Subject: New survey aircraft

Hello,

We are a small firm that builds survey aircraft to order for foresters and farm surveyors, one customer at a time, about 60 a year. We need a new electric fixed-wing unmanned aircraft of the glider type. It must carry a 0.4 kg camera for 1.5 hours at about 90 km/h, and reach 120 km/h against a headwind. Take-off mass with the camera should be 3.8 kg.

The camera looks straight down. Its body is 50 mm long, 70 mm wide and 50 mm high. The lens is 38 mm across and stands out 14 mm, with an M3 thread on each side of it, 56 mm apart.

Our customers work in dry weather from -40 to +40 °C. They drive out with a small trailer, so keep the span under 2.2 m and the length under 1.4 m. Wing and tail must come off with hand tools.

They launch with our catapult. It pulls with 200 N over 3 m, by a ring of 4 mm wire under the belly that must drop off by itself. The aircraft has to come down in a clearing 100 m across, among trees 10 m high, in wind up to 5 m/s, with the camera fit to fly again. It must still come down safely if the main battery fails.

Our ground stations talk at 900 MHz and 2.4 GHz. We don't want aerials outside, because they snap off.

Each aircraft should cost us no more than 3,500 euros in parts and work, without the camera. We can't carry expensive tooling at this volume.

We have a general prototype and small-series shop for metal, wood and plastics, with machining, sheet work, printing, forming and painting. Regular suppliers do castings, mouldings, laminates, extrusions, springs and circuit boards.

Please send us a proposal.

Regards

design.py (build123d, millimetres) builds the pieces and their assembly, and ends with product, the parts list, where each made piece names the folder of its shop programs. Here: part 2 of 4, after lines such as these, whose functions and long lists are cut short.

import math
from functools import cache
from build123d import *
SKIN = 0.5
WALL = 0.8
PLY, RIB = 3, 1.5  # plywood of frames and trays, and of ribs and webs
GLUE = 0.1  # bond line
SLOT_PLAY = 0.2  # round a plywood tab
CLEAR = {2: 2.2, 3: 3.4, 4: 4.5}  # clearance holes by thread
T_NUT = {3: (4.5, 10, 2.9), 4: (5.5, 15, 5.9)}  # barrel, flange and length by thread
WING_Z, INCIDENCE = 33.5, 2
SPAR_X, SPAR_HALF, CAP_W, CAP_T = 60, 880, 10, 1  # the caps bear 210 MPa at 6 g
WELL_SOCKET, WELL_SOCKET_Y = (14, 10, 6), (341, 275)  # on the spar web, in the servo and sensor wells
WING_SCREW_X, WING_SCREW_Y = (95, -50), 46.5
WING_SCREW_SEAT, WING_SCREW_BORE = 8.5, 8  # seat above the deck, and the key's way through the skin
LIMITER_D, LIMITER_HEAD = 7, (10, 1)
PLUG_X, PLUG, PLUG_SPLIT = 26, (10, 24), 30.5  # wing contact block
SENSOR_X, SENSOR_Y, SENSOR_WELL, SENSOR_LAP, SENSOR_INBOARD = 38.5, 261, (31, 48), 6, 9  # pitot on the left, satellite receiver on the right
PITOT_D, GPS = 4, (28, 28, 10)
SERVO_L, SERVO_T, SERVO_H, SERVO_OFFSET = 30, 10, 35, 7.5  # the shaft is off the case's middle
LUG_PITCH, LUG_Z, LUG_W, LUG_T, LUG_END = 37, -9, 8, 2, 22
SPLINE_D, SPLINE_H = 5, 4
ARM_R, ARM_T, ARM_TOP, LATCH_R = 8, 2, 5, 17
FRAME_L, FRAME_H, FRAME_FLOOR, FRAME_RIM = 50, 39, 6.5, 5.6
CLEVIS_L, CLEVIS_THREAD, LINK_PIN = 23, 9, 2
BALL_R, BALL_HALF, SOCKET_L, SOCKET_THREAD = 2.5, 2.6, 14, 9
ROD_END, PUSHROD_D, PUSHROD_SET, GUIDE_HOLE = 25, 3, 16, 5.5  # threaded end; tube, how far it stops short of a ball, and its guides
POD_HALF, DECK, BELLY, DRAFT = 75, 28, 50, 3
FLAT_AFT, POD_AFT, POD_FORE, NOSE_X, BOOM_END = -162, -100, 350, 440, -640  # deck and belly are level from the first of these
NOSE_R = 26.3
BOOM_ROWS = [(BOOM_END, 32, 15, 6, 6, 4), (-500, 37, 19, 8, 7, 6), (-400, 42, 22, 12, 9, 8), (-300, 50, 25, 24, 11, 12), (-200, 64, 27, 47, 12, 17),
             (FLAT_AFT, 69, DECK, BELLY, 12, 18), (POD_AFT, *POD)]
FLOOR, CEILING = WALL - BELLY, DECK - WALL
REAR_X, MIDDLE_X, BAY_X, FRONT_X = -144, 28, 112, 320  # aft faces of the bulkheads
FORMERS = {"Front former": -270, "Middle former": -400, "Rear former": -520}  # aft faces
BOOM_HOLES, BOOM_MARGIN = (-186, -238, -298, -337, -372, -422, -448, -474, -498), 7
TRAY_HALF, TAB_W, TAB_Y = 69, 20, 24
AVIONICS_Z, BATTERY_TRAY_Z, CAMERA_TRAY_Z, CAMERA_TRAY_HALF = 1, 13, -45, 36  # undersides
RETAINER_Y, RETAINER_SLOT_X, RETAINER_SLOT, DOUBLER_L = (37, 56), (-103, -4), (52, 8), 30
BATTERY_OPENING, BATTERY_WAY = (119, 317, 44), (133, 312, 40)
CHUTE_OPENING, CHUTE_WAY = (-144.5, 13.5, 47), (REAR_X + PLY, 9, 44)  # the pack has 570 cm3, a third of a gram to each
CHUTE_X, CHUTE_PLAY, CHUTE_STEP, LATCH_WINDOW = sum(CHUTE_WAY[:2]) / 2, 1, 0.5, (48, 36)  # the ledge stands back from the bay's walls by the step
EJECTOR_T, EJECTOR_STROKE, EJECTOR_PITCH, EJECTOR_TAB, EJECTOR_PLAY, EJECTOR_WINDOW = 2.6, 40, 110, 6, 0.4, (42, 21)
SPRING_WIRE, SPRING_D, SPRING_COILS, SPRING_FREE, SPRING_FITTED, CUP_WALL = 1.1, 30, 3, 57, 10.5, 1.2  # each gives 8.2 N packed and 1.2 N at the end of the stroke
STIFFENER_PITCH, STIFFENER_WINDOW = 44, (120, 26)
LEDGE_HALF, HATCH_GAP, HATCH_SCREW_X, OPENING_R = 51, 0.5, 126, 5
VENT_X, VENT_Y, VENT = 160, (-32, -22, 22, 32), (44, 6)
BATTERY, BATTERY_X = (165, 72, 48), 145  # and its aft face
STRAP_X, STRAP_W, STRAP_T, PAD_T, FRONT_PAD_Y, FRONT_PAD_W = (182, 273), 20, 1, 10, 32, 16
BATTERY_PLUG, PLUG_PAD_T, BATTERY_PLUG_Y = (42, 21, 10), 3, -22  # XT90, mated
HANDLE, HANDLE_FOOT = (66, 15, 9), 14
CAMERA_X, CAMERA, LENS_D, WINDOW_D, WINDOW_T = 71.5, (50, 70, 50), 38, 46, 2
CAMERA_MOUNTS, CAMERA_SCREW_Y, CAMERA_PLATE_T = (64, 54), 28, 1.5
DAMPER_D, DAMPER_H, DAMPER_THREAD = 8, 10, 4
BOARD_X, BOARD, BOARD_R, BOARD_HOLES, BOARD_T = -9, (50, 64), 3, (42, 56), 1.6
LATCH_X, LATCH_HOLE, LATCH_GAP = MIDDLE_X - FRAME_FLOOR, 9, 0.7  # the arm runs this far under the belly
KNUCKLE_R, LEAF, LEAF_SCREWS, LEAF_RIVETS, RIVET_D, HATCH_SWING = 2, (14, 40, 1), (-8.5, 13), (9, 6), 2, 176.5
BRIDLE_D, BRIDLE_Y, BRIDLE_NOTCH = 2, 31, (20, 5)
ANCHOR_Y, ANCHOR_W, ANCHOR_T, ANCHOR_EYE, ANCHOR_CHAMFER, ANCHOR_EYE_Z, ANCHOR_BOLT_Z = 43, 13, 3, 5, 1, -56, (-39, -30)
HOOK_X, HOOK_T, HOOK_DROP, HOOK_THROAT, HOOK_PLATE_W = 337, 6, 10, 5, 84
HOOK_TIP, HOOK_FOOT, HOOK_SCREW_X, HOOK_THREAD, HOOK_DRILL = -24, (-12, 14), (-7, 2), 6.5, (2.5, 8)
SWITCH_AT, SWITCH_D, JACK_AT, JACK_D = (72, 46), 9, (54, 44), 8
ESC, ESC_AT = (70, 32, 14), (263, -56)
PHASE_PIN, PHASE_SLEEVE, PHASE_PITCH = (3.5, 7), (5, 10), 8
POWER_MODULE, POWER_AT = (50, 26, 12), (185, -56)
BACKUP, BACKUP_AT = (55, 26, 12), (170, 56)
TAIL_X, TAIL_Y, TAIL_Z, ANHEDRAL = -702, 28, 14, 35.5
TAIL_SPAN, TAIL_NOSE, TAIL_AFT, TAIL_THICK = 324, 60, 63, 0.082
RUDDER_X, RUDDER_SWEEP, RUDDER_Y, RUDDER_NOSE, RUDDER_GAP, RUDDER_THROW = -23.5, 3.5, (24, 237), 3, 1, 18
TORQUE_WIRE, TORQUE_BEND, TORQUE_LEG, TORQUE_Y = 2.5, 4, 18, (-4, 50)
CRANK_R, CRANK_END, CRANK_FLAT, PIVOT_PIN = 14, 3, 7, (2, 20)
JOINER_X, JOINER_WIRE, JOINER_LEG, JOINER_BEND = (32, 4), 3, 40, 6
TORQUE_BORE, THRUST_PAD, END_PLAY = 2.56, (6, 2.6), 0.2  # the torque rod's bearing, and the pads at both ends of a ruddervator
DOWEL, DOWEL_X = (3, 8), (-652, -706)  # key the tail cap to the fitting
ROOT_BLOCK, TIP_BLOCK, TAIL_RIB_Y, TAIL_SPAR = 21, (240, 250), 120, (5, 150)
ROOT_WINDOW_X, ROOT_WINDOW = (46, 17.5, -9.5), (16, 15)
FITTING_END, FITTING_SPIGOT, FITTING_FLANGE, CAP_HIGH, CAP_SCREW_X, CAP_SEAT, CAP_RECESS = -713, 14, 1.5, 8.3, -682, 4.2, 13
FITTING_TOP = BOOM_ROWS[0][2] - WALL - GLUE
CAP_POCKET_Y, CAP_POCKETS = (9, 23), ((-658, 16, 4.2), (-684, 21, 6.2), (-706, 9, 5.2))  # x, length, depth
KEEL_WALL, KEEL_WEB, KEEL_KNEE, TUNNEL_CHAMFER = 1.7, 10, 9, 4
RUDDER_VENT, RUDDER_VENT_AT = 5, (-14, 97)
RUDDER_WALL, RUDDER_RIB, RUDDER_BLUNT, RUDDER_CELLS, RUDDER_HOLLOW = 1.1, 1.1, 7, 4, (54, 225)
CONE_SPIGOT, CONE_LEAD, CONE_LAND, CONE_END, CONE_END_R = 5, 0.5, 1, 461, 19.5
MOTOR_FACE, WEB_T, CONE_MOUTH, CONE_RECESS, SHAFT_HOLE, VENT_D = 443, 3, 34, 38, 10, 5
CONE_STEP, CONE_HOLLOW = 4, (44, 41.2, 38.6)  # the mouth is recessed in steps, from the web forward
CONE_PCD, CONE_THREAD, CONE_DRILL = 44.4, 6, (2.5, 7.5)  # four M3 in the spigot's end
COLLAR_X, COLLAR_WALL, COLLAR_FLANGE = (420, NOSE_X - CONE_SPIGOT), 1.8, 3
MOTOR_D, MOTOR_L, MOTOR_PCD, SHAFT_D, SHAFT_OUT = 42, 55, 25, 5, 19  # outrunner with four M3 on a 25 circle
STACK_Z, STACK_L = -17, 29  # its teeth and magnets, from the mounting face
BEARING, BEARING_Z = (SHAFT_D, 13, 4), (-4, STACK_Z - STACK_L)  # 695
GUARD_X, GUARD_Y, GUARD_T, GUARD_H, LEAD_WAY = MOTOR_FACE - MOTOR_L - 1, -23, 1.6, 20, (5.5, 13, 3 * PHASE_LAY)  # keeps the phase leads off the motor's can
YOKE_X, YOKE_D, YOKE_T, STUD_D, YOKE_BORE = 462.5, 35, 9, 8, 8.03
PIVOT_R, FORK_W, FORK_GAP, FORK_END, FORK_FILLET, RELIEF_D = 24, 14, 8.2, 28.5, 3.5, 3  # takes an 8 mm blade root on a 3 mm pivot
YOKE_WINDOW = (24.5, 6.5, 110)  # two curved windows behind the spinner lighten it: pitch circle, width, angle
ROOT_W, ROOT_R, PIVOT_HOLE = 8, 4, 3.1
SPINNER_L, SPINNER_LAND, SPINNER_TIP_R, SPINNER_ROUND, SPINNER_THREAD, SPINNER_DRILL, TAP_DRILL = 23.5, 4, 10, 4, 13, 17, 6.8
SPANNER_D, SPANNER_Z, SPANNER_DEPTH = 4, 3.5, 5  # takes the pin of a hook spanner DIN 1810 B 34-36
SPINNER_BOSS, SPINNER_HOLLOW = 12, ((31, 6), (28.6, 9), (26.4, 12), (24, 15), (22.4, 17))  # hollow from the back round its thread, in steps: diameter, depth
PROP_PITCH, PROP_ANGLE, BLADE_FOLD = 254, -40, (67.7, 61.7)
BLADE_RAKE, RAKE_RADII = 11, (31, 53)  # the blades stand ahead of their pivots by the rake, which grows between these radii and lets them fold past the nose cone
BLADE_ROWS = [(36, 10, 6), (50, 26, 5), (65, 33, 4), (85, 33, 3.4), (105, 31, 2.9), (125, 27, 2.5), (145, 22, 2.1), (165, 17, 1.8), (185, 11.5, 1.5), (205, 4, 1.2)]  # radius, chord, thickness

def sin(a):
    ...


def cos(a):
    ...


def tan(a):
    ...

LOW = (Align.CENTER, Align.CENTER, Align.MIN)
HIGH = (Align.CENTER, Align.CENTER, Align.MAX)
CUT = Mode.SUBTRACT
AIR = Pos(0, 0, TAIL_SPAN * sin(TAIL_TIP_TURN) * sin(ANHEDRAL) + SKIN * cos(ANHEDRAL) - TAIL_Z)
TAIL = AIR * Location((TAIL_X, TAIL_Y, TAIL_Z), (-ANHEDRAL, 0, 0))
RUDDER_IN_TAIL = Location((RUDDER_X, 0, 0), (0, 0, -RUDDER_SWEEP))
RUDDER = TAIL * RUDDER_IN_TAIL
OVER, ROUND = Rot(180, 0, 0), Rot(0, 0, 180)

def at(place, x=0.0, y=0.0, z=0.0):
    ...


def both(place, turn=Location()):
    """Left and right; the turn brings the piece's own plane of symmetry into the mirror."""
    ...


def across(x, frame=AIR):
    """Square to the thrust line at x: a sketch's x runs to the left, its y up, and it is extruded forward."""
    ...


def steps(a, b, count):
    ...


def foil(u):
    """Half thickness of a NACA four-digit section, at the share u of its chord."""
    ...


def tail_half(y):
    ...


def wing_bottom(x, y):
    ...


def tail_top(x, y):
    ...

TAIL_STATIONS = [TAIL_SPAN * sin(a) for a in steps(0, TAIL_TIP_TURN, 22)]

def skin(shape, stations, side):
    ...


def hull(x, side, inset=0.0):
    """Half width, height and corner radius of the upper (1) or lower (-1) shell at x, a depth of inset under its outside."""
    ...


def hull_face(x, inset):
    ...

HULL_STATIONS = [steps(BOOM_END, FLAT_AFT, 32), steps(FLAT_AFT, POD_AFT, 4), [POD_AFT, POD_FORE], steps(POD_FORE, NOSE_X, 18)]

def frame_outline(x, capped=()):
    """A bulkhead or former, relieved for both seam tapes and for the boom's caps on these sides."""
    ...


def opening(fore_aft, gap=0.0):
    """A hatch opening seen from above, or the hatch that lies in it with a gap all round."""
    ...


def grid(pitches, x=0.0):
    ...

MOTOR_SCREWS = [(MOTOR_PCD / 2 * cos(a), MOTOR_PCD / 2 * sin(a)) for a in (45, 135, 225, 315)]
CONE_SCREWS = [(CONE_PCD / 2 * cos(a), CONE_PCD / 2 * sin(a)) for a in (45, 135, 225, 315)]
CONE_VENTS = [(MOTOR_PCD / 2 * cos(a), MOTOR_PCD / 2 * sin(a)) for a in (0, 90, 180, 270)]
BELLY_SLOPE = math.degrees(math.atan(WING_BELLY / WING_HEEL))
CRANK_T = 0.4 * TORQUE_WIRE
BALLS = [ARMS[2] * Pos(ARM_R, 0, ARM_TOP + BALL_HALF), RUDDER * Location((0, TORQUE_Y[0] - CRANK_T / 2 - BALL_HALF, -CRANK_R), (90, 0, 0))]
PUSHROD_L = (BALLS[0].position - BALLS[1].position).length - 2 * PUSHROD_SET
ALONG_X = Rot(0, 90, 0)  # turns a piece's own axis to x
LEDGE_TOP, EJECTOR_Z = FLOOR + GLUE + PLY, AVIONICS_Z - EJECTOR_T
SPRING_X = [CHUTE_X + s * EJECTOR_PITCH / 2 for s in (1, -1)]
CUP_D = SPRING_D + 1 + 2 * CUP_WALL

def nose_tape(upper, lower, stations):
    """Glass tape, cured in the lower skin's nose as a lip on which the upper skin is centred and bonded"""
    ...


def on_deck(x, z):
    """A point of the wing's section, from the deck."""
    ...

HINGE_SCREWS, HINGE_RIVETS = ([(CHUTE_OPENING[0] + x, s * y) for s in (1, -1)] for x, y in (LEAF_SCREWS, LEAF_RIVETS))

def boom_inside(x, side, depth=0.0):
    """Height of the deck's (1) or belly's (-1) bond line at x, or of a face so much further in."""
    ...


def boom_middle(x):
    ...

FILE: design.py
def former(x):
    """Holds the boom's section, and guides both pushrods"""
    a, b = (ball.position - AIR.position for ball in BALLS)
    rod = a + (b - a) * ((x - a.X) / (b.X - a.X))
    inner, outer, high = rod.Y + GUIDE_HOLE / 2 + 4, hull(x, 1)[0] - BOOM_MARGIN, 2 * (boom_inside(x, 1) - boom_middle(x)) - 10
    with BuildPart() as p:
        with BuildSketch():
            add(frame_outline(x, (1, -1)))
            with Locations((rod.Y, rod.Z), (-rod.Y, rod.Z)):
                Circle(GUIDE_HOLE / 2, mode=CUT)
            with Locations((0, boom_middle(x))):
                Rectangle(RIB + SLOT_PLAY, BELLY, align=(Align.CENTER, Align.MIN), mode=CUT)
            with Locations(*[(s * (inner + outer) / 2, boom_middle(x)) for s in (1, -1)]):
                RectangleRounded(outer - inner, high, min(outer - inner, high) / 2 - 0.5, mode=CUT)
        extrude(amount=RIB)
    return p.part


def make_front_former():
    return former(FORMERS["Front former"])


def make_middle_former():
    return former(FORMERS["Middle former"])


def make_rear_former():
    return former(FORMERS["Rear former"])


def tray(aft, fore, half, holes=(), windows=()):
    """Spans two bulkheads, with tabs at its aft and fore ends; holes as (x, y, d), windows as (x, y, length, width)"""
    with BuildPart() as p:
        with BuildSketch():
            with Locations(((aft + fore) / 2, 0)):
                Rectangle(fore - aft, 2 * half)
            with Locations(*[(x, s * TAB_Y) for x in (aft, fore) for s in (1, -1)]):
                Rectangle(2 * PLY, TAB_W)
            for x, y, d in holes:
                with Locations((x, y)):
                    Circle(d / 2, mode=CUT)
            for x, y, length, width in windows:
                with Locations((x, y)):
                    RectangleRounded(length, width, min(length, width, 12) / 2 - 0.5, mode=CUT)
        extrude(amount=PLY)
    return p.part


def make_avionics_tray():
    """It is also the roof of the parachute's bay."""
    holes = [*((x, y, CLEAR[3]) for x, y in grid(BOARD_HOLES, BOARD_X)), *((x, 0, CUP_D + 2 * GLUE) for x in SPRING_X), (-42, 62, 6)]
    sides = [(x, s * y, length, width) for x, y, length, width in ((-116, 31, 36, 16), (-116, 57, 36, 14), (-72, 62, 42, 6), (-67, 35, 28, 24), (-9, 30, 24, 14), (-12, 53, 24, 10))
             for s in (1, -1)]
    return tray(REAR_X + PLY, MIDDLE_X, TRAY_HALF, holes, [(CHUTE_X, 0, 62, 22), (20.5, -12, 7, 10), *sides])


def make_camera_tray():
    return tray(MIDDLE_X + PLY, BAY_X, CAMERA_TRAY_HALF, [(CAMERA_X, 0, WINDOW_D), *((x, y, CLEAR[3]) for x, y in grid(CAMERA_MOUNTS, CAMERA_X))])


def make_battery_tray():
    """It reaches the shell on both sides, and is bonded to it."""
    half = POD_HALF - (BATTERY_TRAY_Z + PLY) * tan(DRAFT) - WALL - 2 * GLUE
    straps = [(x, s * (BATTERY[1] / 2 + 1), STRAP_W + 3, 3) for x in STRAP_X for s in (1, -1)]
    return tray(BAY_X + PLY, FRONT_X, half, windows=[*straps, (145, 0, 42, 62), (sum(STRAP_X) / 2, 0, 62, 62), (299, 0, 24, 62),
                                                      (128, 56, 14, 18), (240, 56, 60, 18), (295, 56, 34, 18), (136, -56, 30, 18),
                                                      *((*place, size[0] - 22, size[1] - 14) for place, size in ((ESC_AT, ESC), (POWER_AT, POWER_MODULE), (BACKUP_AT, BACKUP)))])


def make_bay_wall():
    """A side of the parachute's bay, from ledge to tray; the ejector's tabs run in its slots and stop at their ends"""
    with BuildPart() as p:
        with BuildSketch():
            with Locations((CHUTE_WAY[0], LEDGE_TOP)):
                Rectangle(CHUTE_WAY[1] + RIB - CHUTE_WAY[0], AVIONICS_Z - LEDGE_TOP, align=(Align.MIN, Align.MIN))
            with Locations(*[(x, EJECTOR_Z - EJECTOR_STROKE) for x in SPRING_X]):
                Rectangle(EJECTOR_TAB + 2 * EJECTOR_PLAY, BELLY, align=(Align.CENTER, Align.MIN), mode=CUT)
        extrude(amount=RIB)
    return p.part


def make_bay_front():
    """The latch servo is changed through its window; the notches clear two screw heads"""
    with BuildPart() as p:
        with BuildSketch():
            with Locations((0, (AVIONICS_Z + LEDGE_TOP) / 2)):
                Rectangle(2 * CHUTE_WAY[2], AVIONICS_Z - LEDGE_TOP)
            with Locations((0, LEDGE_TOP + PLY + LATCH_WINDOW[1] / 2)):
                RectangleRounded(*LATCH_WINDOW, 3, mode=CUT)
            with Locations(*[(s * BOARD_HOLES[1] / 2, AVIONICS_Z) for s in (1, -1)]):
                Rectangle(7, 2 * PLY, mode=CUT)
        extrude(amount=RIB)
    return p.part


def make_latch_cover():
    """Taped over that window, so that the pack meets a smooth wall"""
    with BuildPart() as p:
        with BuildSketch():
            with Locations((0, (AVIONICS_Z + LEDGE_TOP) / 2)):
                RectangleRounded(LATCH_WINDOW[0] + 2 * SENSOR_LAP, AVIONICS_Z - LEDGE_TOP - 2 * SLOT_PLAY, 2)
        extrude(amount=SKIN)
    return p.part


def make_ejector():
    """Two springs on its spigots throw the pack out at 1.7 m/s or more, in any attitude"""
    length, width = CHUTE_WAY[1] - CHUTE_WAY[0] - 2 * CHUTE_PLAY, 2 * (CHUTE_WAY[2] - EJECTOR_PLAY)
    with BuildPart() as p:
        with BuildSketch():
            RectangleRounded(length, width, OPENING_R)
            with GridLocations(EJECTOR_PITCH, 0, 2, 1):
                RectangleRounded(EJECTOR_TAB, 2 * (CHUTE_WAY[2] + RIB + 2), 1)
            with GridLocations(EJECTOR_WINDOW[0] + 4, BOARD_HOLES[1], 3, 2):
                RectangleRounded(*EJECTOR_WINDOW, 4, mode=CUT)
            RectangleRounded(EJECTOR_PITCH - CUP_D - 6, SPRING_D - 2, 4, mode=CUT)
        extrude(amount=EJECTOR_T)
        with GridLocations(EJECTOR_PITCH, 0, 2, 1):
            Cylinder(r := SPRING_D / 2 - SPRING_WIRE - EJECTOR_PLAY, EJECTOR_T + 4, align=LOW)
            Cylinder(r - CUP_WALL, EJECTOR_T + 4, align=LOW, mode=CUT)
    return p.part


def make_spring_cup():
    with BuildPart() as p:  # bonded through the avionics tray
        Cylinder(CUP_D / 2, SPRING_FITTED + CUP_WALL, align=LOW)
        Cylinder(CUP_D / 2 - CUP_WALL, SPRING_FITTED, align=LOW, mode=CUT)
        Cylinder(SPRING_D / 2 - 4, SPRING_FITTED + CUP_WALL, align=LOW, mode=CUT)
    return p.part


def make_ejector_spring():
    return tube(SPRING_D, SPRING_D - 2 * SPRING_WIRE, SPRING_FITTED)


def make_bridle_anchor():
    """Bolted to a bulkhead, it reaches through the belly; a leg of the bridle is spliced into its smoothed eye"""
    with BuildPart() as p:
        with BuildSketch():
            with Locations((0, (ANCHOR_EYE_Z + ANCHOR_BOLT_Z[1]) / 2)):
                SlotCenterToCenter(ANCHOR_BOLT_Z[1] - ANCHOR_EYE_Z, ANCHOR_W, rotation=90)
            with Locations(*[(0, z) for z in ANCHOR_BOLT_Z]):
                Circle(CLEAR[3] / 2, mode=CUT)
            with Locations((0, ANCHOR_EYE_Z)):
                Circle(ANCHOR_EYE / 2, mode=CUT)
        extrude(amount=ANCHOR_T)
        chamfer(p.edges().filter_by(GeomType.CIRCLE).filter_by(lambda e: abs(e.radius - ANCHOR_EYE / 2) < 0.01), ANCHOR_CHAMFER)
    return p.part


def make_wing_retainer():
    """Lies under the deck in the notches of three bulkheads, and carries two T-nuts"""
    with BuildPart() as p:
        with BuildSketch():
            with Locations(((REAR_X + BAY_X + PLY) / 2, 0)):
                Rectangle(BAY_X + PLY - REAR_X, RETAINER_Y[1] - RETAINER_Y[0])
            with Locations(*[(x, 0) for x in WING_SCREW_X]):
                Circle(LIMITER_D / 2 + 0.3, mode=CUT)
            with Locations(*[(x, 0) for x in RETAINER_SLOT_X]):
                SlotOverall(*RETAINER_SLOT, mode=CUT)
        extrude(amount=PLY)
    return p.part


def make_doubler():
    """Under a retainer at each T-nut, and in the belly behind the bridle's front anchors"""
    with BuildPart() as p:
        with BuildSketch():
            RectangleRounded(DOUBLER_L, RETAINER_Y[1] - RETAINER_Y[0], 2)
            Circle(T_NUT[4][0] / 2, mode=CUT)
        extrude(amount=PLY)
    return p.part


def ledge(aft, fore, clear, radius, holes, notch=None):
    """Bonded inside the belly round an opening: the hatch's seat"""
    with BuildPart() as p:
        with BuildSketch():
            add(opening((aft, fore, LEDGE_HALF)))
            with Locations((sum(clear[:2]) / 2, 0)):
                RectangleRounded(clear[1] - clear[0], 2 * clear[2], radius, mode=CUT)
            for x, y, d in holes:
                with Locations((x, y)):
                    Circle(d / 2, mode=CUT)
            if notch:
                with Locations((fore, -SERVO_OFFSET)):
                    Rectangle(2 * (fore - notch[0]), notch[1], mode=CUT)
        extrude(amount=PLY)
    return p.part


def make_battery_ledge():
    return ledge(BAY_X + PLY + 0.3, FRONT_X - 0.3, BATTERY_WAY, OPENING_R, [(HATCH_SCREW_X, 0, T_NUT[3][0])])


def make_parachute_ledge():
    """Its notch places the latch servo's frame, which stands on the belly."""
    clear = (CHUTE_WAY[0] - CHUTE_STEP, CHUTE_WAY[1] + CHUTE_STEP, CHUTE_WAY[2] + CHUTE_STEP)
    return ledge(FLAT_AFT + 0.3, MIDDLE_X - 0.3, clear, 1, [(x, y, T_NUT[3][0]) for x, y in HINGE_SCREWS], (LATCH_X - FRAME_RIM - 0.4, FRAME_L + SLOT_PLAY))


def make_battery_hatch():
    """With the outlets of the cooling air"""
    with BuildPart() as p:
        with BuildSketch():
            add(opening(BATTERY_OPENING, HATCH_GAP))
            with Locations((HATCH_SCREW_X, 0)):
                Circle(CLEAR[3] / 2, mode=CUT)
            with Locations(*[(VENT_X, y) for y in VENT_Y]):
                SlotOverall(*VENT, mode=CUT)
        extrude(amount=WALL)
    return p.part


def make_hatch_tongue():
    """Bonded on the battery hatch; its lip hooks over the ledge"""
    rise = GLUE + PLY + 0.3
    with BuildPart() as p:
        with BuildSketch(Plane.XZ):
            Polygon((-16, 0), (-0.5, 0), (-0.5, rise), (3.5, rise), (4.5, rise + 0.8), (4.5, rise + 2), (-16, rise + 2), align=None)
        extrude(amount=15, both=True)
    return p.part


def parachute_hatch_cuts():
    """Holes for the hinge's rivets, and notches for the bridle's legs."""
    with BuildSketch(mode=Mode.PRIVATE) as s:
        with Locations(*HINGE_RIVETS):
            Circle(CLEAR[RIVET_D] / 2)
        with Locations((CHUTE_OPENING[1], BRIDLE_Y), (CHUTE_OPENING[1], -BRIDLE_Y)):
            SlotOverall(*BRIDLE_NOTCH)
    return s.sketch


def make_parachute_hatch():
    with BuildPart() as p:
        with BuildSketch():
            add(opening(CHUTE_OPENING, HATCH_GAP))
            add(parachute_hatch_cuts(), mode=CUT)
        extrude(amount=WALL)
    return p.part


def make_hatch_stiffener():
    """Bonded inside the parachute hatch, where it carries the pack from the hinge to the latch"""
    with BuildPart() as p:
        with BuildSketch():
            add(opening(CHUTE_WAY, 2 * HATCH_GAP))
            with Locations((CHUTE_X, 0)):
                with GridLocations(0, STIFFENER_PITCH, 1, 2):
                    RectangleRounded(*STIFFENER_WINDOW, OPENING_R, mode=CUT)
            add(parachute_hatch_cuts(), mode=CUT)
        extrude(amount=PLY)
    return p.part


def make_hook_plate():
    with BuildPart() as p:
        with BuildSketch():
            RectangleRounded(2 * (HOOK_X - FRONT_X - PLY) - 0.2, HOOK_PLATE_W, 3)
            with Locations(*[(x, 0) for x in HOOK_SCREW_X]):
                Circle(CLEAR[3] / 2, mode=CUT)
        extrude(amount=PLY)
    return p.part


def wire(corners, d, radius):
    """Round wire bent through these corners."""
    with BuildPart() as p:
        with BuildLine() as path:
            FilletPolyline(*corners, radius=radius)
        with BuildSketch(Plane(corners[0], z_dir=Vector(corners[1]) - Vector(corners[0]))):
            Circle(d / 2)
        sweep(path=path.line)
    return p.part


def make_launch_hook():
    """The catapult's ring pulls with 200 N close under the belly, and drops off to the rear"""
    (aft, fore), (drill, deep) = HOOK_FOOT, HOOK_DRILL
    with BuildPart() as p:
        with BuildSketch() as s:
            Polygon((aft, 0), (aft, -HOOK_THROAT), (HOOK_TIP, -HOOK_THROAT), (HOOK_TIP, -HOOK_DROP), (fore - 8, -HOOK_DROP), (fore, -2), (fore, 0), align=None)
            fillet(s.vertices().filter_by(lambda v: v.Y < -1), 2)
        extrude(amount=HOOK_T)
        with Locations(*[Location((x, 0, HOOK_T / 2), (90, 0, 0)) for x in HOOK_SCREW_X]):
            add(turned((0, 0), (1.5, 0), (1.5, HOOK_THREAD), (drill / 2, HOOK_THREAD), (drill / 2, deep), (0, deep + 0.75)), mode=CUT)
    return p.part


def make_camera_window():
    with BuildPart() as p:
        Cylinder(WINDOW_D / 2 + 5, WINDOW_T, align=LOW)
    return p.part


def make_camera_plate():
    with BuildPart() as p:
        with BuildSketch():
            RectangleRounded(CAMERA_MOUNTS[0] + 11, CAMERA[1], 6)
            Circle(LENS_D / 2 + 1, mode=CUT)
            with GridLocations(CAMERA_MOUNTS[0] - 4, 0, 2, 1):
                SlotOverall(CAMERA_MOUNTS[1] - 16, 8, rotation=90, mode=CUT)
            with Locations(*grid(CAMERA_MOUNTS), (0, CAMERA_SCREW_Y), (0, -CAMERA_SCREW_Y)):
                Circle(CLEAR[3] / 2, mode=CUT)
        extrude(amount=CAMERA_PLATE_T)
    return p.part


def pad(width):
    with BuildPart() as p:
        with BuildSketch():
            RectangleRounded(width, high := BATTERY[2] - 6, 4)
            if width > 3 * PAD_T:
                RectangleRounded(width - 2 * PAD_T, high - 2 * PAD_T, 4, mode=CUT)
        extrude(amount=PAD_T)
    return p.part


def make_battery_pad():
    return pad(BATTERY[1] - 4)  # stops the battery at launch


def make_front_pad():
    return pad(FRONT_PAD_W)  # stops it as the canopy opens


def make_camera_pad():
    return pad(CAMERA[0] - 10)  # meets the wing after 2 mm as the aircraft lands on its back, and so spares the dampers


def make_autopilot_board():
    with BuildPart() as p:
        with BuildSketch():
            RectangleRounded(*BOARD, BOARD_R)
            with Locations(*grid(BOARD_HOLES)):
                Circle(1.6, mode=CUT)
        extrude(amount=BOARD_T)
    return p.part


# ================================================================ tail
def rudder_bay():
    with BuildSketch(mode=Mode.PRIVATE) as s:
        with Locations(RUDDER_IN_TAIL * Pos(RUDDER_NOSE + RUDDER_GAP - TAIL_AFT, sum(RUDDER_Y) / 2)):
            RectangleRounded(2 * TAIL_AFT, RUDDER_Y[1] - RUDDER_Y[0] + 2 * RUDDER_GAP, 1.5)
    return s.sketch


def tail_skin(side):
    """The section is symmetric, so each skin lies on top of one panel and under the other."""
    with BuildPart() as p:
        add(skin(tail_half, TAIL_STATIONS, side))
        extrude(rudder_bay(), amount=10, both=True, mode=CUT)
    return p.part


def make_tail_skin_a():
    return tail_skin(1)


def make_tail_skin_b():
    return tail_skin(-1)


def make_tail_nose_tape():
    return nose_tape(tail_half, tail_half, TAIL_STATIONS[:-5])


def tail_core(y, sides=(1, -1), aft=None):
    """The room between the tail skins at y, seen from the side, with blunt ends."""
    nose, heel, _, height = tail_half(y)
    fore, aft = nose - 0.03 * (nose - heel), heel + 12 if aft is None else aft
    line = [(x := fore + (aft - fore) * t**1.5, height(x) - GLUE) for t in steps(0, 1, 12)]
    with BuildSketch(mode=Mode.PRIVATE) as s:
        with BuildLine():
            a, b = (Spline([(x, side * z) for x, z in line]) if side else Line((fore, 0), (aft, 0)) for side in sides)
            Line(a @ 0, b @ 0)
            Line(a @ 1, b @ 1)
        make_face()
    return s.sketch


def root_block(side):
    """One half, bonded in its skin; the two close round spar, rear joiner and torque rod"""
    with BuildPart() as p:
        with BuildSketch(Plane.XZ):
            add(tail_core(ROOT_BLOCK, (side, 0)))
        extrude(amount=-ROOT_BLOCK)
        with Locations(RUDDER_IN_TAIL * Pos(0, RUDDER_Y[0] - END_PLAY, side * THRUST_PAD[1] / 2)):
            Box(THRUST_PAD[0], RUDDER_Y[0] - ROOT_BLOCK + 1, THRUST_PAD[1], align=(Align.CENTER, Align.MAX, Align.CENTER))
        for place, d in ((Pos(JOINER_X[0], 0), TAIL_SPAR[0] + 0.2), (Pos(JOINER_X[1], 0), JOINER_WIRE + 0.2), (RUDDER_IN_TAIL, TORQUE_BORE)):
            with Locations(place * Rot(90, 0, 0)):
                Cylinder(d / 2, 4 * ROOT_BLOCK, mode=CUT)
        with BuildSketch():
            with Locations(*[(x, ROOT_BLOCK / 2 + 1) for x in ROOT_WINDOW_X]):
                RectangleRounded(*ROOT_WINDOW, 3)
        extrude(amount=10, both=True, mode=CUT)
    return p.part


def make_root_block_a():
    return root_block(1)


def make_root_block_b():
    return root_block(-1)


def make_tip_block():
    """The ruddervator's outer bearing"""
    with BuildPart() as p:
        sections = [Plane.XZ.offset(-y) * tail_core(y + 0.5).face() for y in steps(*TIP_BLOCK, 2)]
        loft(sections)
        with Locations(RUDDER_IN_TAIL * Pos(0, RUDDER_Y[1] + END_PLAY, 0)):
            Box(THRUST_PAD[0], TIP_BLOCK[0] - RUDDER_Y[1] + 1.5, 2 * PIVOT_PIN[0], align=(Align.CENTER, Align.MIN, Align.CENTER))
        with Locations(RUDDER_IN_TAIL * Location((0, TIP_BLOCK[0], 0), (90, 0, 0))):
            Cylinder(PIVOT_PIN[0] / 2 + 0.125, 40, mode=CUT)
    return p.part


TAIL_WEB_X = RUDDER_NOSE + RUDDER_GAP + 0.5


def make_tail_rib():
    with BuildPart() as p:
        with BuildSketch():
            add(tail_core(TAIL_RIB_Y + RIB, aft=at(RUDDER_IN_TAIL, TAIL_WEB_X + RIB + GLUE, TAIL_RIB_Y + RIB + 1).X))
            with Locations((JOINER_X[0], 0)):
                Circle(TAIL_SPAR[0] / 2 + 0.05, mode=CUT)
        extrude(amount=RIB)
    return p.part


def make_tail_web():
    """Closes the panel ahead of its ruddervator"""
    line = [(y, at(RUDDER_IN_TAIL, TAIL_WEB_X, y)) for y in steps(*RUDDER_Y, 6)]
    with BuildPart() as p:
        with BuildSketch():
            with BuildLine():
                a, b = (Spline([(y, side * (tail_top(v.X, v.Y) - GLUE)) for y, v in line]) for side in (1, -1))
                Line(a @ 0, b @ 0)
                Line(a @ 1, b @ 1)
            make_face()
        extrude(amount=RIB)
    return p.part


def rudder_section(y):
    here = at(RUDDER_IN_TAIL, 0, y)
    _, _, edge, height = tail_half(here.Y)
    edge, half, flat = edge - here.X, height(here.X) + SKIN - 0.1, 1.6
    side = [(RUDDER_NOSE, flat), (RUDDER_NOSE - half + flat, half), (0, half), (edge, SKIN + 0.1)]
    return Face(Wire.make_polygon([(x, y, z) for x, z in side] + [(x, y, -z) for x, z in side[::-1]]))


def rudder_cell(y):
    """The hollow inside the ruddervator's walls: a blunt wedge, which prints without support"""
    with BuildSketch(mode=Mode.PRIVATE) as s:
        add(Plane.XZ.offset(-y).to_local_coords(rudder_section(y)))
        offset(amount=-RUDDER_WALL, kind=Kind.INTERSECTION)
        chamfer(s.vertices().sort_by(Axis.X)[0], RUDDER_BLUNT)
    return Plane.XZ.offset(-y) * s.sketch.face()


def make_ruddervator():
    ribs = steps(*RUDDER_HOLLOW, RUDDER_CELLS)
    with BuildPart() as p:
        loft([rudder_section(y) for y in steps(*RUDDER_Y, 6)])
        for inner, outer in zip(ribs, ribs[1:]):
            loft([rudder_cell(inner + RUDDER_RIB / 2), rudder_cell(outer - RUDDER_RIB / 2)], mode=CUT)
        r = TORQUE_WIRE / 2 + GLUE
        with BuildSketch():  # pocket for the torque rod and its leg
            Polygon((5, 0), (5, TORQUE_Y[1] + r), (-TORQUE_LEG - GLUE, TORQUE_Y[1] + r), (-TORQUE_LEG - GLUE, TORQUE_Y[1] - r),
                    (-r - 2, TORQUE_Y[1] - r), (-r, TORQUE_Y[1] - r - 2), (-r, 0), align=None)
        extrude(amount=r, both=True, mode=CUT)
        with Locations(Location((0, RUDDER_Y[1], 0), (90, 0, 0))):
            Cylinder(PIVOT_PIN[0] / 2 + 0.05, PIVOT_PIN[1], mode=CUT)
        with Locations(RUDDER_VENT_AT):
            Cylinder(RUDDER_VENT / 2, 20, mode=CUT)
    return p.part


def torque_path(side):
    return [(-TORQUE_LEG, TORQUE_Y[1], 0), (0, TORQUE_Y[1], 0), (0, TORQUE_Y[0], 0), (0, TORQUE_Y[0], -side * (CRANK_R + CRANK_END))]


def torque_rod(side):
    """Its leg is bonded in the ruddervator; its crank is hammered flat for the ball"""
    *corners, end = torque_path(side)
    flat = CRANK_R + CRANK_END - CRANK_FLAT
    full = flat - 1.2 * TORQUE_WIRE
    with BuildPart() as p:
        add(wire([*corners, (0, end[1], -side * full)], TORQUE_WIRE, TORQUE_BEND))
        with BuildSketch(Plane((0, end[1], -side * full))):
            Circle(TORQUE_WIRE / 2)
        with BuildSketch(Plane((0, end[1], -side * flat))):
            Ellipse(0.98 * TORQUE_WIRE, CRANK_T / 2)
        loft()
        with Locations((0, end[1], end[2] + side * CRANK_FLAT / 2)):
            Box(1.96 * TORQUE_WIRE, CRANK_T, CRANK_FLAT)
        with Locations(Location((0, end[1], -side * CRANK_R), (90, 0, 0))):
            Cylinder(CLEAR[2] / 2, 5, mode=CUT)
    return p.part


def make_left_torque_rod():
    return torque_rod(1)


def make_right_torque_rod():
    return torque_rod(-1)


JOINER_Z = FITTING_TOP + JOINER_WIRE / 2
_knee, _foot = TAIL_Y - (JOINER_Z - TAIL_Z) / tan(ANHEDRAL), (TAIL_Y + JOINER_LEG * cos(ANHEDRAL), TAIL_Z - JOINER_LEG * sin(ANHEDRAL))
JOINER_PATH = [(0, -_foot[0], _foot[1]), (0, -_knee, JOINER_Z), (0, _knee, JOINER_Z), (0, *_foot)]


def make_tail_joiner():
    return wire(JOINER_PATH, JOINER_WIRE, JOINER_BEND)


def root_plane(z):
    """Half the width between the two panels' roots at this height."""
    return TAIL_Y + (z - TAIL_Z) * tan(ANHEDRAL) - 0.2

def make_tail_fitting():
    """A keel between the panels' roots, on a spigot that is bonded into the boom. Its sides are upright at the top, so that the whole tail lifts off."""
    bottom, shoulder = -BOOM_ROWS[0][3], BOOM_END - FITTING_FLANGE
    with BuildPart() as p:
        with BuildSketch(Plane.YZ.offset(FITTING_END)):
            half = [(root_plane(bottom), bottom), (root_plane(KEEL_KNEE), KEEL_KNEE), (root_plane(KEEL_KNEE), FITTING_TOP)]
            Polygon(*half, *[(-y, z) for y, z in half[::-1]], align=None)
        extrude(amount=shoulder - FITTING_END)
        extrude(Plane.YZ.offset(shoulder) * hull_face(BOOM_END, 0), amount=FITTING_FLANGE, dir=(1, 0, 0))
        extrude(Plane.YZ.offset(BOOM_END) * hull_face(BOOM_END, WALL + GLUE), amount=FITTING_SPIGOT, dir=(1, 0, 0))
        with Locations((BOOM_END, 0, FITTING_TOP)):
            Box(20, 100, 10, align=LOW, mode=CUT)
        with BuildSketch(Plane.YZ.offset(FITTING_END)):  # tunnels for the pushrods
            low, high, web = bottom + KEEL_WALL, FITTING_TOP - KEEL_WALL, KEEL_WEB / 2
            Polygon((web, high), (web, low + TUNNEL_CHAMFER), (web + TUNNEL_CHAMFER, low), *((root_plane(z) - KEEL_WALL / cos(ANHEDRAL), z) for z in (low, KEEL_KNEE)),
                    (root_plane(KEEL_KNEE) - KEEL_WALL / cos(ANHEDRAL), high), align=None)
            mirror(about=Plane.YZ)
        extrude(amount=120, mode=CUT)
        with Locations((CAP_SCREW_X, 0, FITTING_TOP)):
            Cylinder(2.5, 8, align=HIGH, mode=CUT)  # takes an M4 heat-set insert for a 5 mm hole
        with Locations(*[(x, 0, FITTING_TOP) for x in DOWEL_X]):
            Cylinder(DOWEL[0] / 2 + GLUE / 2, DOWEL[1], mode=CUT)
        for side in (1, -1):  # the boom's caps are bonded in grooves of the spigot
            with Locations((BOOM_END + FITTING_SPIGOT, 0, boom_inside(BOOM_END, side))):
                Box(2 * (FITTING_SPIGOT - 1), CAP_W + 2 * SLOT_PLAY, 2 * (CAP_T + GLUE), mode=CUT)
    return p.part


def make_tail_cap():
    """Carries the panels' section across the boom's end; both joiners are bonded in its grooves."""
    nose, chord, edge = BOOM_END - FITTING_FLANGE, TAIL_NOSE + TAIL_AFT, TAIL_Z + 4.5
    crown = [(nose - chord * u, FITTING_TOP + 1 + (CAP_HIGH - 1) * 2 * foil(u)) for u in ((nose - FITTING_END) / chord * t**2 for t in steps(0, 1, 8))]
    with BuildPart() as p:
        with BuildSketch(Plane.XZ):
            with BuildLine():
                top = Spline(crown)
                Polyline(top @ 0, (nose, FITTING_TOP), (FITTING_END, FITTING_TOP), top @ 1)
            make_face()
        extrude(amount=40, both=True)
        with BuildSketch(Plane.YZ.offset(FITTING_END)):
            half = [(root_plane(FITTING_TOP), FITTING_TOP), (root_plane(edge), edge), (root_plane(edge) - 10 / tan(ANHEDRAL), edge + 10)]
            Polygon(*half, *[(-y, z) for y, z in half[::-1]], align=None)
        extrude(amount=100, mode=Mode.INTERSECT)
        with Locations(*[(TAIL_X + x, 0, FITTING_TOP) for x in JOINER_X]):
            Box(JOINER_WIRE + 0.2, 80, JOINER_WIRE, align=LOW, mode=CUT)
        with Locations((CAP_SCREW_X, 0, FITTING_TOP + CAP_SEAT)):
            Cylinder(CLEAR[4] / 2, 20, mode=CUT)
            Cylinder(CAP_RECESS / 2, 10, align=LOW, mode=CUT)
        with BuildSketch(Plane.XY.offset(FITTING_TOP)):  # a hole and a slot for the dowels
            with Locations((DOWEL_X[0], 0)):
                Circle(DOWEL[0] / 2 + GLUE)
            with Locations((DOWEL_X[1], 0)):
                SlotCenterToCenter(1, DOWEL[0] + 2 * GLUE)
        extrude(amount=DOWEL[1] / 2 + 0.6, mode=CUT)
        for x, length, depth in CAP_POCKETS:
            with Locations(*[(x, s * sum(CAP_POCKET_Y) / 2, FITTING_TOP) for s in (1, -1)]):
                Box(length, CAP_POCKET_Y[1] - CAP_POCKET_Y[0], depth, align=LOW, mode=CUT)
    return p.part


# ================================================================ propeller drive
def turned(*profile):
    """A solid of revolution about z, from (radius, z) corners."""
    with BuildPart() as p:
        with BuildSketch(Plane.XZ):
            Polygon(*profile, align=None)
        revolve(axis=Axis.Z)
    return p.part


CONE_SEAT_R, CONE_L, CONE_WEB = NOSE_R - WALL - GLUE, CONE_END - NOSE_X, MOTOR_FACE - NOSE_X


def make_nose_cone():
    """The firewall: the motor is screwed behind its web, and its spigot is screwed to the collar."""
    with BuildPart() as p:
        add(turned((CONE_RECESS / 2, -CONE_SPIGOT), (CONE_SEAT_R - CONE_LEAD, -CONE_SPIGOT), (CONE_SEAT_R, CONE_LEAD - CONE_SPIGOT), (CONE_SEAT_R, 0), (NOSE_R, 0), (NOSE_R, CONE_LAND),
                   (CONE_END_R, CONE_L), (CONE_MOUTH / 2, CONE_L), (CONE_MOUTH / 2, CONE_WEB + WEB_T), (SHAFT_HOLE / 2, CONE_WEB + WEB_T),
                   (SHAFT_HOLE / 2, CONE_WEB), (CONE_RECESS / 2, CONE_WEB)))
        for k, d in enumerate(CONE_HOLLOW):
            with Locations((0, 0, CONE_WEB + WEB_T + k * CONE_STEP)):
                Cylinder(d / 2, CONE_STEP, align=LOW, mode=CUT)
        for places, d in ((MOTOR_SCREWS, CLEAR[3]), (CONE_VENTS, VENT_D)):
            with Locations(*places):
                Cylinder(d / 2, 2 * CONE_L, mode=CUT)
        drill, deep = CONE_DRILL
        with Locations(*[(x, y, -CONE_SPIGOT) for x, y in CONE_SCREWS]):
            add(turned((0, 0), (1.5, 0), (1.5, CONE_THREAD), (drill / 2, CONE_THREAD), (drill / 2, deep), (0, deep + 0.75)), mode=CUT)
    return p.part


def make_nose_collar():
    """Shaped to the inside of the nose and bonded to it over 45 cm2; the shells' taper traps it. The phase leads pass outside its guard"""
    (aft, fore), inset = COLLAR_X, WALL + 1.5 * GLUE
    seat = fore - COLLAR_FLANGE

    def filling(a, b, depth):
        nose = Solid.make_loft([Plane.YZ.offset(x) * hull_face(x, depth).outer_wire() for x in HULL_STATIONS[-1]])
        return nose & Solid.make_box(b - a, 2 * POD_HALF, 2 * BELLY, Plane((a, -POD_HALF, -BELLY)))

    with BuildPart() as p:
        add(filling(aft, fore, inset))
        extrude(Plane.YZ.offset(aft) * hull_face(aft + 1, inset), amount=fore - aft, dir=(1, 0, 0), mode=Mode.INTERSECT)  # blunts the rim
        add(filling(aft - 1, seat, inset + COLLAR_WALL), mode=CUT)
        with BuildPart():
            with Locations((seat, GUARD_Y, 0)):
                Box(seat - aft, GUARD_T, 2 * BELLY, align=(Align.MAX, Align.MAX, Align.CENTER))
            add(filling(aft, fore, inset + COLLAR_WALL / 2), mode=Mode.INTERSECT)
        with Locations((seat, GUARD_Y, 0)):
            Box(seat - GUARD_X, GUARD_T, GUARD_H, align=(Align.MAX, Align.MAX, Align.CENTER))
        with BuildSketch(Plane.YZ.offset(seat - 0.5)):
            Circle(CONE_RECESS / 2 - 0.5)
            with Locations(*CONE_SCREWS):
                Circle(CLEAR[3] / 2)
        extrude(amount=2 * COLLAR_FLANGE, mode=CUT)
        with Locations((fore, 3 - CONE_RECESS / 2, 0)):
            Box(LEAD_WAY[0], LEAD_WAY[1] + 2, LEAD_WAY[2], align=(Align.MAX, Align.MAX, Align.CENTER), mode=CUT)
    return p.part


FORK_FLOOR = PIVOT_R - ROOT_R - 0.05
FORK_RELIEFS = [(a * (FORK_GAP - RELIEF_D) / 2, b * FORK_FLOOR) for a in (1, -1) for b in (1, -1)]


def yoke_outline():
    with BuildSketch(mode=Mode.PRIVATE) as s:
        Circle(YOKE_D / 2)
        RectangleRounded(FORK_W, 2 * FORK_END, 1)
        fillet(s.vertices().filter_by(lambda v: abs(math.hypot(v.X, v.Y) - YOKE_D / 2) < 0.01 and abs(v.Y) > 1), FORK_FILLET)
    return s.sketch


def yoke_window():
    pcd, width, angle = YOKE_WINDOW
    with BuildSketch(mode=Mode.PRIVATE) as s:
        with BuildLine(mode=Mode.PRIVATE):
            arc = CenterArc((0, 0), pcd / 2, -angle / 2, angle)
        SlotArc(arc, width)
    return s.sketch


def make_yoke():
    """The blades' heels stop on the floors of its two forks."""
    with BuildPart() as p:
        with BuildSketch():
            add(yoke_outline())
            Circle(YOKE_BORE / 2, mode=CUT)
            with Locations(*[(0, b * (FORK_FLOOR + 10)) for b in (1, -1)]):
                Rectangle(FORK_GAP, 20, mode=CUT)
            with Locations(*FORK_RELIEFS):
                Circle(RELIEF_D / 2, mode=CUT)
            with PolarLocations(0, 2):
                add(yoke_window(), mode=CUT)
        extrude(amount=YOKE_T)
        with Locations(*[Location((0, b * PIVOT_R, YOKE_T / 2), (0, 90, 0)) for b in (1, -1)]):
            Cylinder(PIVOT_HOLE / 2, 2 * FORK_W, mode=CUT)
    return p.part


def make_spinner():
    """It is also the nut that draws the collet tight and clamps the yoke, at 4 N m; the drive's torque tightens it."""
    with BuildPart() as p:
        with BuildSketch(Plane.XZ) as s:
            Polygon((0, 0), (YOKE_D / 2, 0), (YOKE_D / 2, SPINNER_LAND), (SPINNER_TIP_R, SPINNER_L), (0, SPINNER_L), align=None)
            fillet(s.vertices().group_by(Axis.Y)[-1].sort_by(Axis.X)[-1], SPINNER_ROUND)
        revolve(axis=Axis.Z)
        Cylinder(STUD_D / 2, SPINNER_THREAD, align=LOW, mode=CUT)
        add(turned((0, 0), (TAP_DRILL / 2, 0), (TAP_DRILL / 2, SPINNER_DRILL), (0, SPINNER_DRILL + 2)), mode=CUT)
        with Locations(Location((0, 0, SPANNER_Z), (90, 0, 0)) * Pos(0, 0, YOKE_D / 2)):
            Cylinder(SPANNER_D / 2, 2 * SPANNER_DEPTH, mode=CUT)
        for d, deep in SPINNER_HOLLOW:
            with BuildSketch():
                Circle(d / 2)
                Circle(SPINNER_BOSS / 2, mode=CUT)
            extrude(amount=deep, mode=CUT)
    return p.part


# ================================================================ bought pieces
def make_motor_stator():
    """Mounting face, bearing tube and twelve wound teeth"""
    with BuildPart() as p:
        Cylinder(18, 6, align=HIGH)
        Cylinder(8, -BEARING_Z[1], align=HIGH)
        with BuildSketch(Plane.XY.offset(STACK_Z)):
            Circle(16.5)
            with PolarLocations(14, 12):
                Rectangle(7, 1.2, mode=CUT)
        extrude(amount=-STACK_L)
        Cylinder(5, 2 * MOTOR_L, mode=CUT)
        with Locations(*[(0, 0, z) for z in BEARING_Z]):
            Cylinder(BEARING[1] / 2, BEARING[2], align=LOW, mode=CUT)
        for places, d in ((MOTOR_SCREWS, 3), (CONE_VENTS, VENT_D)):
            with Locations(*places):
                Cylinder(d / 2, 6, align=HIGH, mode=CUT)
    return p.part


def make_motor_rotor():
    """Shaft, vented end bell and a can with fourteen magnets"""
    r = MOTOR_D / 2
    with BuildPart() as p:
        add(turned((0, -MOTOR_L), (r - 3, -MOTOR_L), (r, 3 - MOTOR_L), (r, -16), (r - 1.5, -16), (r - 1.5, 5 - MOTOR_L), (3.7, 5 - MOTOR_L), (3.7, BEARING_Z[1]),
                   (SHAFT_D / 2, BEARING_Z[1]), (SHAFT_D / 2, SHAFT_OUT), (0, SHAFT_OUT)))
        with BuildSketch(Plane.XY.offset(STACK_Z)):
            with PolarLocations(18.4, 14):
                Rectangle(2.8, 6)
        extrude(amount=-STACK_L)
        with Locations((0, 0, -MOTOR_L)):
            with PolarLocations(12, 6):
                Cylinder(3.5, 5, align=LOW, mode=CUT)
    return p.part


def tube(outer, bore, length):
    with BuildPart() as p:
        Cylinder(outer / 2, length, align=LOW)
        Cylinder(bore / 2, length, align=LOW, mode=CUT)
    return p.part


def make_bearing_inner():
    return tube(7.6, BEARING[0], BEARING[2])


def make_bearing_outer():
    return tube(BEARING[1], 7.7, BEARING[2])


def make_collet():
    """Slit taper on an M8 stud, from the yoke's back"""
    grip = SHAFT_D / 2 - 0.02  # drawn tight
    with BuildPart() as p:
        add(turned((grip, -12), (5.5, -12), (5.5, -8), (STUD_D / 2, 0), (STUD_D / 2, YOKE_T + 11), (0, YOKE_T + 11), (0, 0), (grip, 0)))
        with Locations((0, 0, -12)):
            Box(0.8, 12, 10, align=LOW, mode=CUT)
    return p.part


def make_collet_cone():
    return turned((5.5, -8), (7, -8), (9, -3), (9, 0), (STUD_D / 2, 0))


def blade_section(radius, chord, thick):
    """Set to the propeller's pitch; it turns clockwise, seen from the tail."""
    angle = math.degrees(math.atan(PROP_PITCH / (2 * math.pi * radius)))
    rake = BLADE_RAKE * min((radius - RAKE_RADII[0]) / (RAKE_RADII[1] - RAKE_RADII[0]), 1)
    back = [(0, 0.15), (0.1, 0.58), (0.35, 0.85), (0.7, 0.55), (1, 0.07)]  # share of the chord, share of the thickness
    face = [(1, -0.07), (0.6, -0.1), (0.2, -0.15), (0, -0.1)]
    back, face = ([Vector(rake + (0.45 - u) * chord * sin(angle) + (v - 0.3) * thick * cos(angle), (u - 0.45) * chord * cos(angle) + (v - 0.3) * thick * sin(angle), radius - PIVOT_R)
                   for u, v in side] for side in (back, face))
    return Face(Wire([Edge.make_spline(back, parameters=[0, 0.14, 0.38, 0.7, 1]), Edge.make_line(back[-1], face[0]),
                      Edge.make_spline(face, parameters=[0, 0.4, 0.8, 1]), Edge.make_line(face[-1], back[0])]))


def make_blade():
    neck = BLADE_ROWS[0][0] - PIVOT_R + 1.5
    with BuildPart() as p:
        with BuildSketch(Plane.XZ) as s:
            Polygon((-ROOT_R, -ROOT_R), (ROOT_R, -ROOT_R), (ROOT_R, 7), (3, neck), (-3, neck), (-ROOT_R, 7), align=None)
            fillet(s.vertices().group_by(Axis.Y)[0].sort_by(Axis.X)[0], ROOT_R)  # the other corner is the heel
            Circle(PIVOT_HOLE / 2, mode=CUT)
        extrude(amount=ROOT_W / 2, both=True)
        loft([blade_section(*row) for row in BLADE_ROWS])
    return p.part


def make_servo_case():
    with BuildPart() as p:
        with Locations((SERVO_OFFSET, 0, 0)):
            Box(SERVO_L, SERVO_T, SERVO_H, align=HIGH)
        fillet(p.edges().filter_by(Axis.Z), 1)
        with BuildSketch(Plane.XZ):
            with Locations((SERVO_OFFSET, LUG_Z)):
                RectangleRounded(2 * LUG_END, LUG_W, 2)
                with GridLocations(LUG_PITCH, 0, 2, 1):
                    Circle(1.2, mode=CUT)
        extrude(amount=LUG_T / 2, both=True)
        Cylinder(SPLINE_D / 2 + 0.03, 8, align=HIGH, mode=CUT)
    return p.part


def spline(grow=0.0):
    with BuildSketch(mode=Mode.PRIVATE) as s:
        Polygon(*[((r := SPLINE_D / 2 - 0.35 * (k % 2) + grow) * cos(15 * k), r * sin(15 * k)) for k in range(24)], align=None)
    return s.sketch


def make_servo_output():
    with BuildPart() as p:
        Cylinder(SPLINE_D / 2, 8, align=HIGH)
        extrude(spline(), amount=SPLINE_H)
        with Locations((0, 0, SPLINE_H)):
            Cylinder(1, 5, align=HIGH, mode=CUT)
    return p.part


def servo_arm(reach, level):
    with BuildPart() as p:
        with Locations((0, 0, ARM_TOP)):
            Cylinder(4, SPLINE_H, align=HIGH)
        with BuildSketch(Plane.XY.offset(level)):
            with Locations((reach / 2, 0)):
                SlotCenterToCenter(reach, 5)
        extrude(amount=ARM_T)
        extrude(spline(0.02), amount=SPLINE_H, mode=CUT)
        Cylinder(CLEAR[2] / 2, 20, mode=CUT)
        with Locations((reach, 0)):
            Cylinder(LINK_PIN / 2 + 0.025, 20, mode=CUT)
    return p.part


def make_servo_arm():
    return servo_arm(ARM_R, ARM_TOP - ARM_T)


def make_latch_arm():
    return servo_arm(LATCH_R, GLUE + WALL + LATCH_GAP)


def make_clevis():
    with BuildPart() as p:
        with BuildSketch():
            with Locations((7, 0)):
                SlotCenterToCenter(14, 4.2)
            Circle(LINK_PIN / 2, mode=CUT)
        extrude(amount=2, both=True)
        with Locations(Pos(CLEVIS_L, 0, 0) * ALONG_X):
            Cylinder(2.2, CLEVIS_THREAD + 1, align=HIGH)
            Cylinder(1.25, CLEVIS_THREAD, align=HIGH, mode=CUT)
        Box(24, 10, ARM_T + 0.2, mode=CUT)
    return p.part


def make_link_ball():
    with BuildPart() as p:
        Sphere(BALL_R)
        Cylinder(1.5, 2 * BALL_HALF)
        Cylinder(1, 10, mode=CUT)
    return p.part


def make_link_socket():
    with BuildPart() as p:
        Cylinder(3.5, 2.6)
        with Locations((4, 0, 0)):
            Box(4, 3.6, 2.6)
        with Locations(Pos(SOCKET_L, 0, 0) * ALONG_X):
            Cylinder(2.1, SOCKET_THREAD + 0.5, align=HIGH)
            Cylinder(1, SOCKET_THREAD, align=HIGH, mode=CUT)
        Sphere(BALL_R + 0.04, mode=CUT)
    return p.part


def make_pushrod():
    return tube(PUSHROD_D, 2 + GLUE, PUSHROD_L)  # the bore is drawn with its bond line


def make_tail_spar():
    return tube(TAIL_SPAR[0], JOINER_WIRE + GLUE, TAIL_SPAR[1])  # the bore is drawn with its bond line


def hinge_leaf(side):
    """The fixed (-1) leaf has the outer knuckles and the pin; the spring lies inside the middle one"""
    length, width, t = LEAF
    with BuildPart() as p:
        with Locations((side * (length + KNUCKLE_R + 0.3) / 2, 0, KNUCKLE_R)):
            Box(length - KNUCKLE_R - 0.3, width, t, align=HIGH)
        for y, long in ([(0, width / 2 - 0.4)] if side > 0 else [(s * 3 * width / 8, width / 4) for s in (1, -1)]):
            with Locations(Location((0, y, 0), (90, 0, 0))):
                Cylinder(KNUCKLE_R, long)
            with Locations((side * 1.75, y, KNUCKLE_R)):
                Box(2.5, long, t, align=HIGH)
        with Locations(Rot(90, 0, 0)):
            Cylinder(1 + 0.04 * (side > 0), width, mode=CUT if side > 0 else Mode.ADD)
        (x, y), d = (LEAF_RIVETS, RIVET_D + 0.1) if side > 0 else (LEAF_SCREWS, CLEAR[3])
        with Locations((x, y), (x, -y)):
            Cylinder(d / 2, 10, mode=CUT)
    return p.part


def block(size, radius=2):
    """A bought unit in its case or sleeve"""
    with BuildPart() as p:
        with BuildSketch():
            RectangleRounded(size[0], size[1], radius)
        extrude(amount=size[2])
    return p.part


def make_motor_controller():
    with BuildPart() as p:  # heat sink fins face down into the cooling air
        add(block(ESC))
        with GridLocations(0, 5, 1, 5):
            Box(ESC[0] - 20, 2.5, 3, align=LOW, mode=CUT)
        with Locations(*[Pos(ESC[0] / 2, k * PHASE_PITCH, ESC[2] / 2) * ALONG_X for k in (1, 0, -1)]):
            Cylinder(PHASE_PIN[0] / 2, PHASE_PIN[1], align=HIGH, mode=CUT)
    return p.part


def make_phase_plug():
    (pin_d, deep), (sleeve, length) = PHASE_PIN, PHASE_SLEEVE
    return turned((0, -deep), (pin_d / 2, -deep), (pin_d / 2, 0), (sleeve / 2, 0), (sleeve / 2, length), (0, length))


def make_well_socket():
    """The end of the wing's harness; a servo's or sensor's keyed plug goes into its mouth from the well"""
    length, width, high = WELL_SOCKET
    with BuildPart() as p:
        Box(*WELL_SOCKET, align=(Align.MAX, Align.CENTER, Align.CENTER))
        with Locations((-length, 0, 0)):
            Box(length / 2, width - 1.6, high - 2.4, mode=CUT)
        with Locations((-length, 0, high / 2)):
            Box(length / 2, 2, high, mode=CUT)
    return p.part


def make_limiter():
    """The wing screw is drawn tight (0.8 N m) through it on to its T-nut, so that no plastic is clamped; it also places the wing on the deck"""
    (head, t), length = LIMITER_HEAD, WING_SCREW_SEAT + WALL + GLUE + 2 * PLY - T_NUT[4][2]
    return turned((CLEAR[4] / 2, 0), (CLEAR[4] / 2, -length), (LIMITER_D / 2, -length), (LIMITER_D / 2, -t), (head / 2, -t), (head / 2, 0))


def make_charging_socket():
    return turned((0, -13), (3.25, -13), (3.25, -8), (JACK_D / 2, -8), (JACK_D / 2, 0), (5, 0), (5, 2), (2.8, 2), (2.8, -6), (0, -6))


def make_battery_plug():
    with BuildPart() as p:  # it lies right under the hatch, to be mated last and pulled first
        Box(*BATTERY_PLUG, align=HIGH)
        chamfer(p.edges().filter_by(Axis.X).group_by(Axis.Y)[0], 3)
    return p.part


def make_battery():
    with BuildPart() as p:
        Box(*BATTERY, align=LOW)
        fillet(p.edges().filter_by(Axis.X), 3)
    return p.part


def make_battery_strap():
    """Threaded through the tray and bonded on top of it before the shells close"""
    with BuildPart() as p:
        with BuildSketch():
            Rectangle(BATTERY[1] + 2 * STRAP_T, BATTERY[2] + PLY + STRAP_T, align=(Align.CENTER, Align.MIN))
            Rectangle(BATTERY[1], BATTERY[2] + PLY, align=(Align.CENTER, Align.MIN), mode=CUT)
        extrude(amount=STRAP_W / 2, both=True)
    return p.part


def make_strap_ends():
    """The hook and loop tapes that are sewn to a strap hang out of the hatch while the battery goes in, and are then lapped under it"""
    with BuildPart() as p:
        Box(BATTERY[1] + 2 * STRAP_T, 2 * STRAP_T, STRAP_W, align=(Align.CENTER, Align.MAX, Align.CENTER))
    return p.part


def make_battery_handle():
    """A finger lifts the battery out by it"""
    length, width, high = HANDLE
    half = [(length / 2, 0), (length / 2 - HANDLE_FOOT, 0), (length / 2 - HANDLE_FOOT - high, STRAP_T - high)]
    line = half + [(-x, z) for x, z in half[::-1]]
    with BuildPart() as p:
        with BuildSketch(Plane.XZ):
            Polygon(*line, *[(x, z - STRAP_T) for x, z in line[::-1]], align=None)
        extrude(amount=width / 2, both=True)
    return p.part


def make_camera():
    with BuildPart() as p:  # looks straight down
        add(block(CAMERA, 5))
        Cylinder(LENS_D / 2, 14, align=HIGH)
        with Locations((0, 0, -14)):
            Cylinder(LENS_D / 2 - 4, 2, align=LOW, mode=CUT)
        with Locations((0, CAMERA_SCREW_Y), (0, -CAMERA_SCREW_Y)):
            Cylinder(1.5, 6, align=LOW, mode=CUT)
    return p.part


def make_parachute():
    with BuildPart() as p:  # packed in its bag
        Box(CHUTE_WAY[1] - CHUTE_WAY[0] - 2 * CHUTE_PLAY, 2 * (CHUTE_WAY[2] - CHUTE_PLAY), EJECTOR_Z - FLOOR - PLY, align=LOW)
        fillet(p.edges().filter_by(Axis.Z), OPENING_R)
        fillet(p.edges().group_by(Axis.Z)[-1], 4)
    return p.part


def make_damper():
    with BuildPart() as p:  # tapped M3 at both ends
        add(turned((0, 0), (DAMPER_D / 2, 0), (DAMPER_D / 2, 2), (DAMPER_D / 2 - 0.8, DAMPER_H / 2), (DAMPER_D / 2, DAMPER_H - 2), (DAMPER_D / 2, DAMPER_H), (0, DAMPER_H)))
        with Locations((0, 0, 0), (0, 0, DAMPER_H)):
            Cylinder(1.5, 2 * DAMPER_THREAD, mode=CUT)
    return p.part


def make_wing_plug():
    with BuildPart() as p:  # spring contacts face down; the flange is bonded inside the lower skin
        rise = on_deck(PLUG_X - PLUG[0], wing_bottom(PLUG_X - PLUG[0], 0))[1] + DECK - PLUG_SPLIT
        add(block((*PLUG, rise + 4)))
        with Locations((0, 0, rise)):
            Box(PLUG[0] + 4, PLUG[1] + 10, 1.5, align=LOW)
    return p.part


def make_airspeed_sensor():
    with BuildPart() as p:
        add(block((18, 18, 8)))
        Cylinder(PITOT_D / 2, 6, align=LOW, mode=CUT)
    return p.part


def make_pitot_probe():
    return wire([(0, 0, 6), (0, 0, -24), (65, 0, -24 + 65 * tan(BELLY_SLOPE - INCIDENCE))], PITOT_D, 8)


def make_arming_switch():
    return turned((0, -2.5), (3, -2.5), (3, -1.2), (6.5, -1.2), (6.5, 0), (SWITCH_D / 2, 0), (SWITCH_D / 2, 14), (0, 14))


def t_nut(d):
    barrel, flange, length = T_NUT[d]
    return turned((d / 2, -1), (flange / 2, -1), (flange / 2, 0), (barrel / 2, 0), (barrel / 2, length), (d / 2, length))


def rivet(d, grip):
    r, high = 0.875 * d, 0.6 * d
    return turned((0, high), (r, 0), (d / 2, 0), (d / 2, -grip), (r, -grip), (0, -grip - high))


def screw(d, length, head, high, pan=False):
    """A cap screw with its hexagon socket, or a pan head with its cross recess."""
    with BuildPart() as p:
        Cylinder(head / 2, high, align=LOW)
        fillet(p.edges().sort_by(Axis.Z)[-1], high * (0.45 if pan else 0.1))
        Cylinder(d / 2, length, align=HIGH)
        with BuildSketch(Plane.XY.offset(high)):
            if pan:
                Rectangle(d * 0.9, d / 4)
                Rectangle(d / 4, d * 0.9)
            else:
                RegularPolygon({2: 1.5, 3: 2.5, 4: 3}[d] / 2, 6, major_radius=False)
        extrude(amount=-high * 0.55, mode=CUT)
    return p.part


def nut(d, flats, high):
    with BuildPart() as p:
        with BuildSketch():
            RegularPolygon(flats / 2, 6, major_radius=False)
            Circle(d / 2, mode=CUT)
        extrude(amount=high)
    return p.part


def pin(d, length):
    with BuildPart() as p:
        Cylinder(d / 2, length, align=LOW)
    return p.part


def threaded_rod(d, length):
    with BuildPart() as p:
        Cylinder(d / 2, length, align=HIGH)
    return p.part


def placed(piece, places):
    return [place * piece for place in places]


if __name__ == "__main__":
    def flat(place, t):
        """Left and right for a flat piece of thickness t, which is simply turned over."""
        return both(place, Pos(0, 0, t) * OVER)

    tails, rudders = both(TAIL, OVER), both(RUDDER, OVER)
    motor = across(MOTOR_FACE)
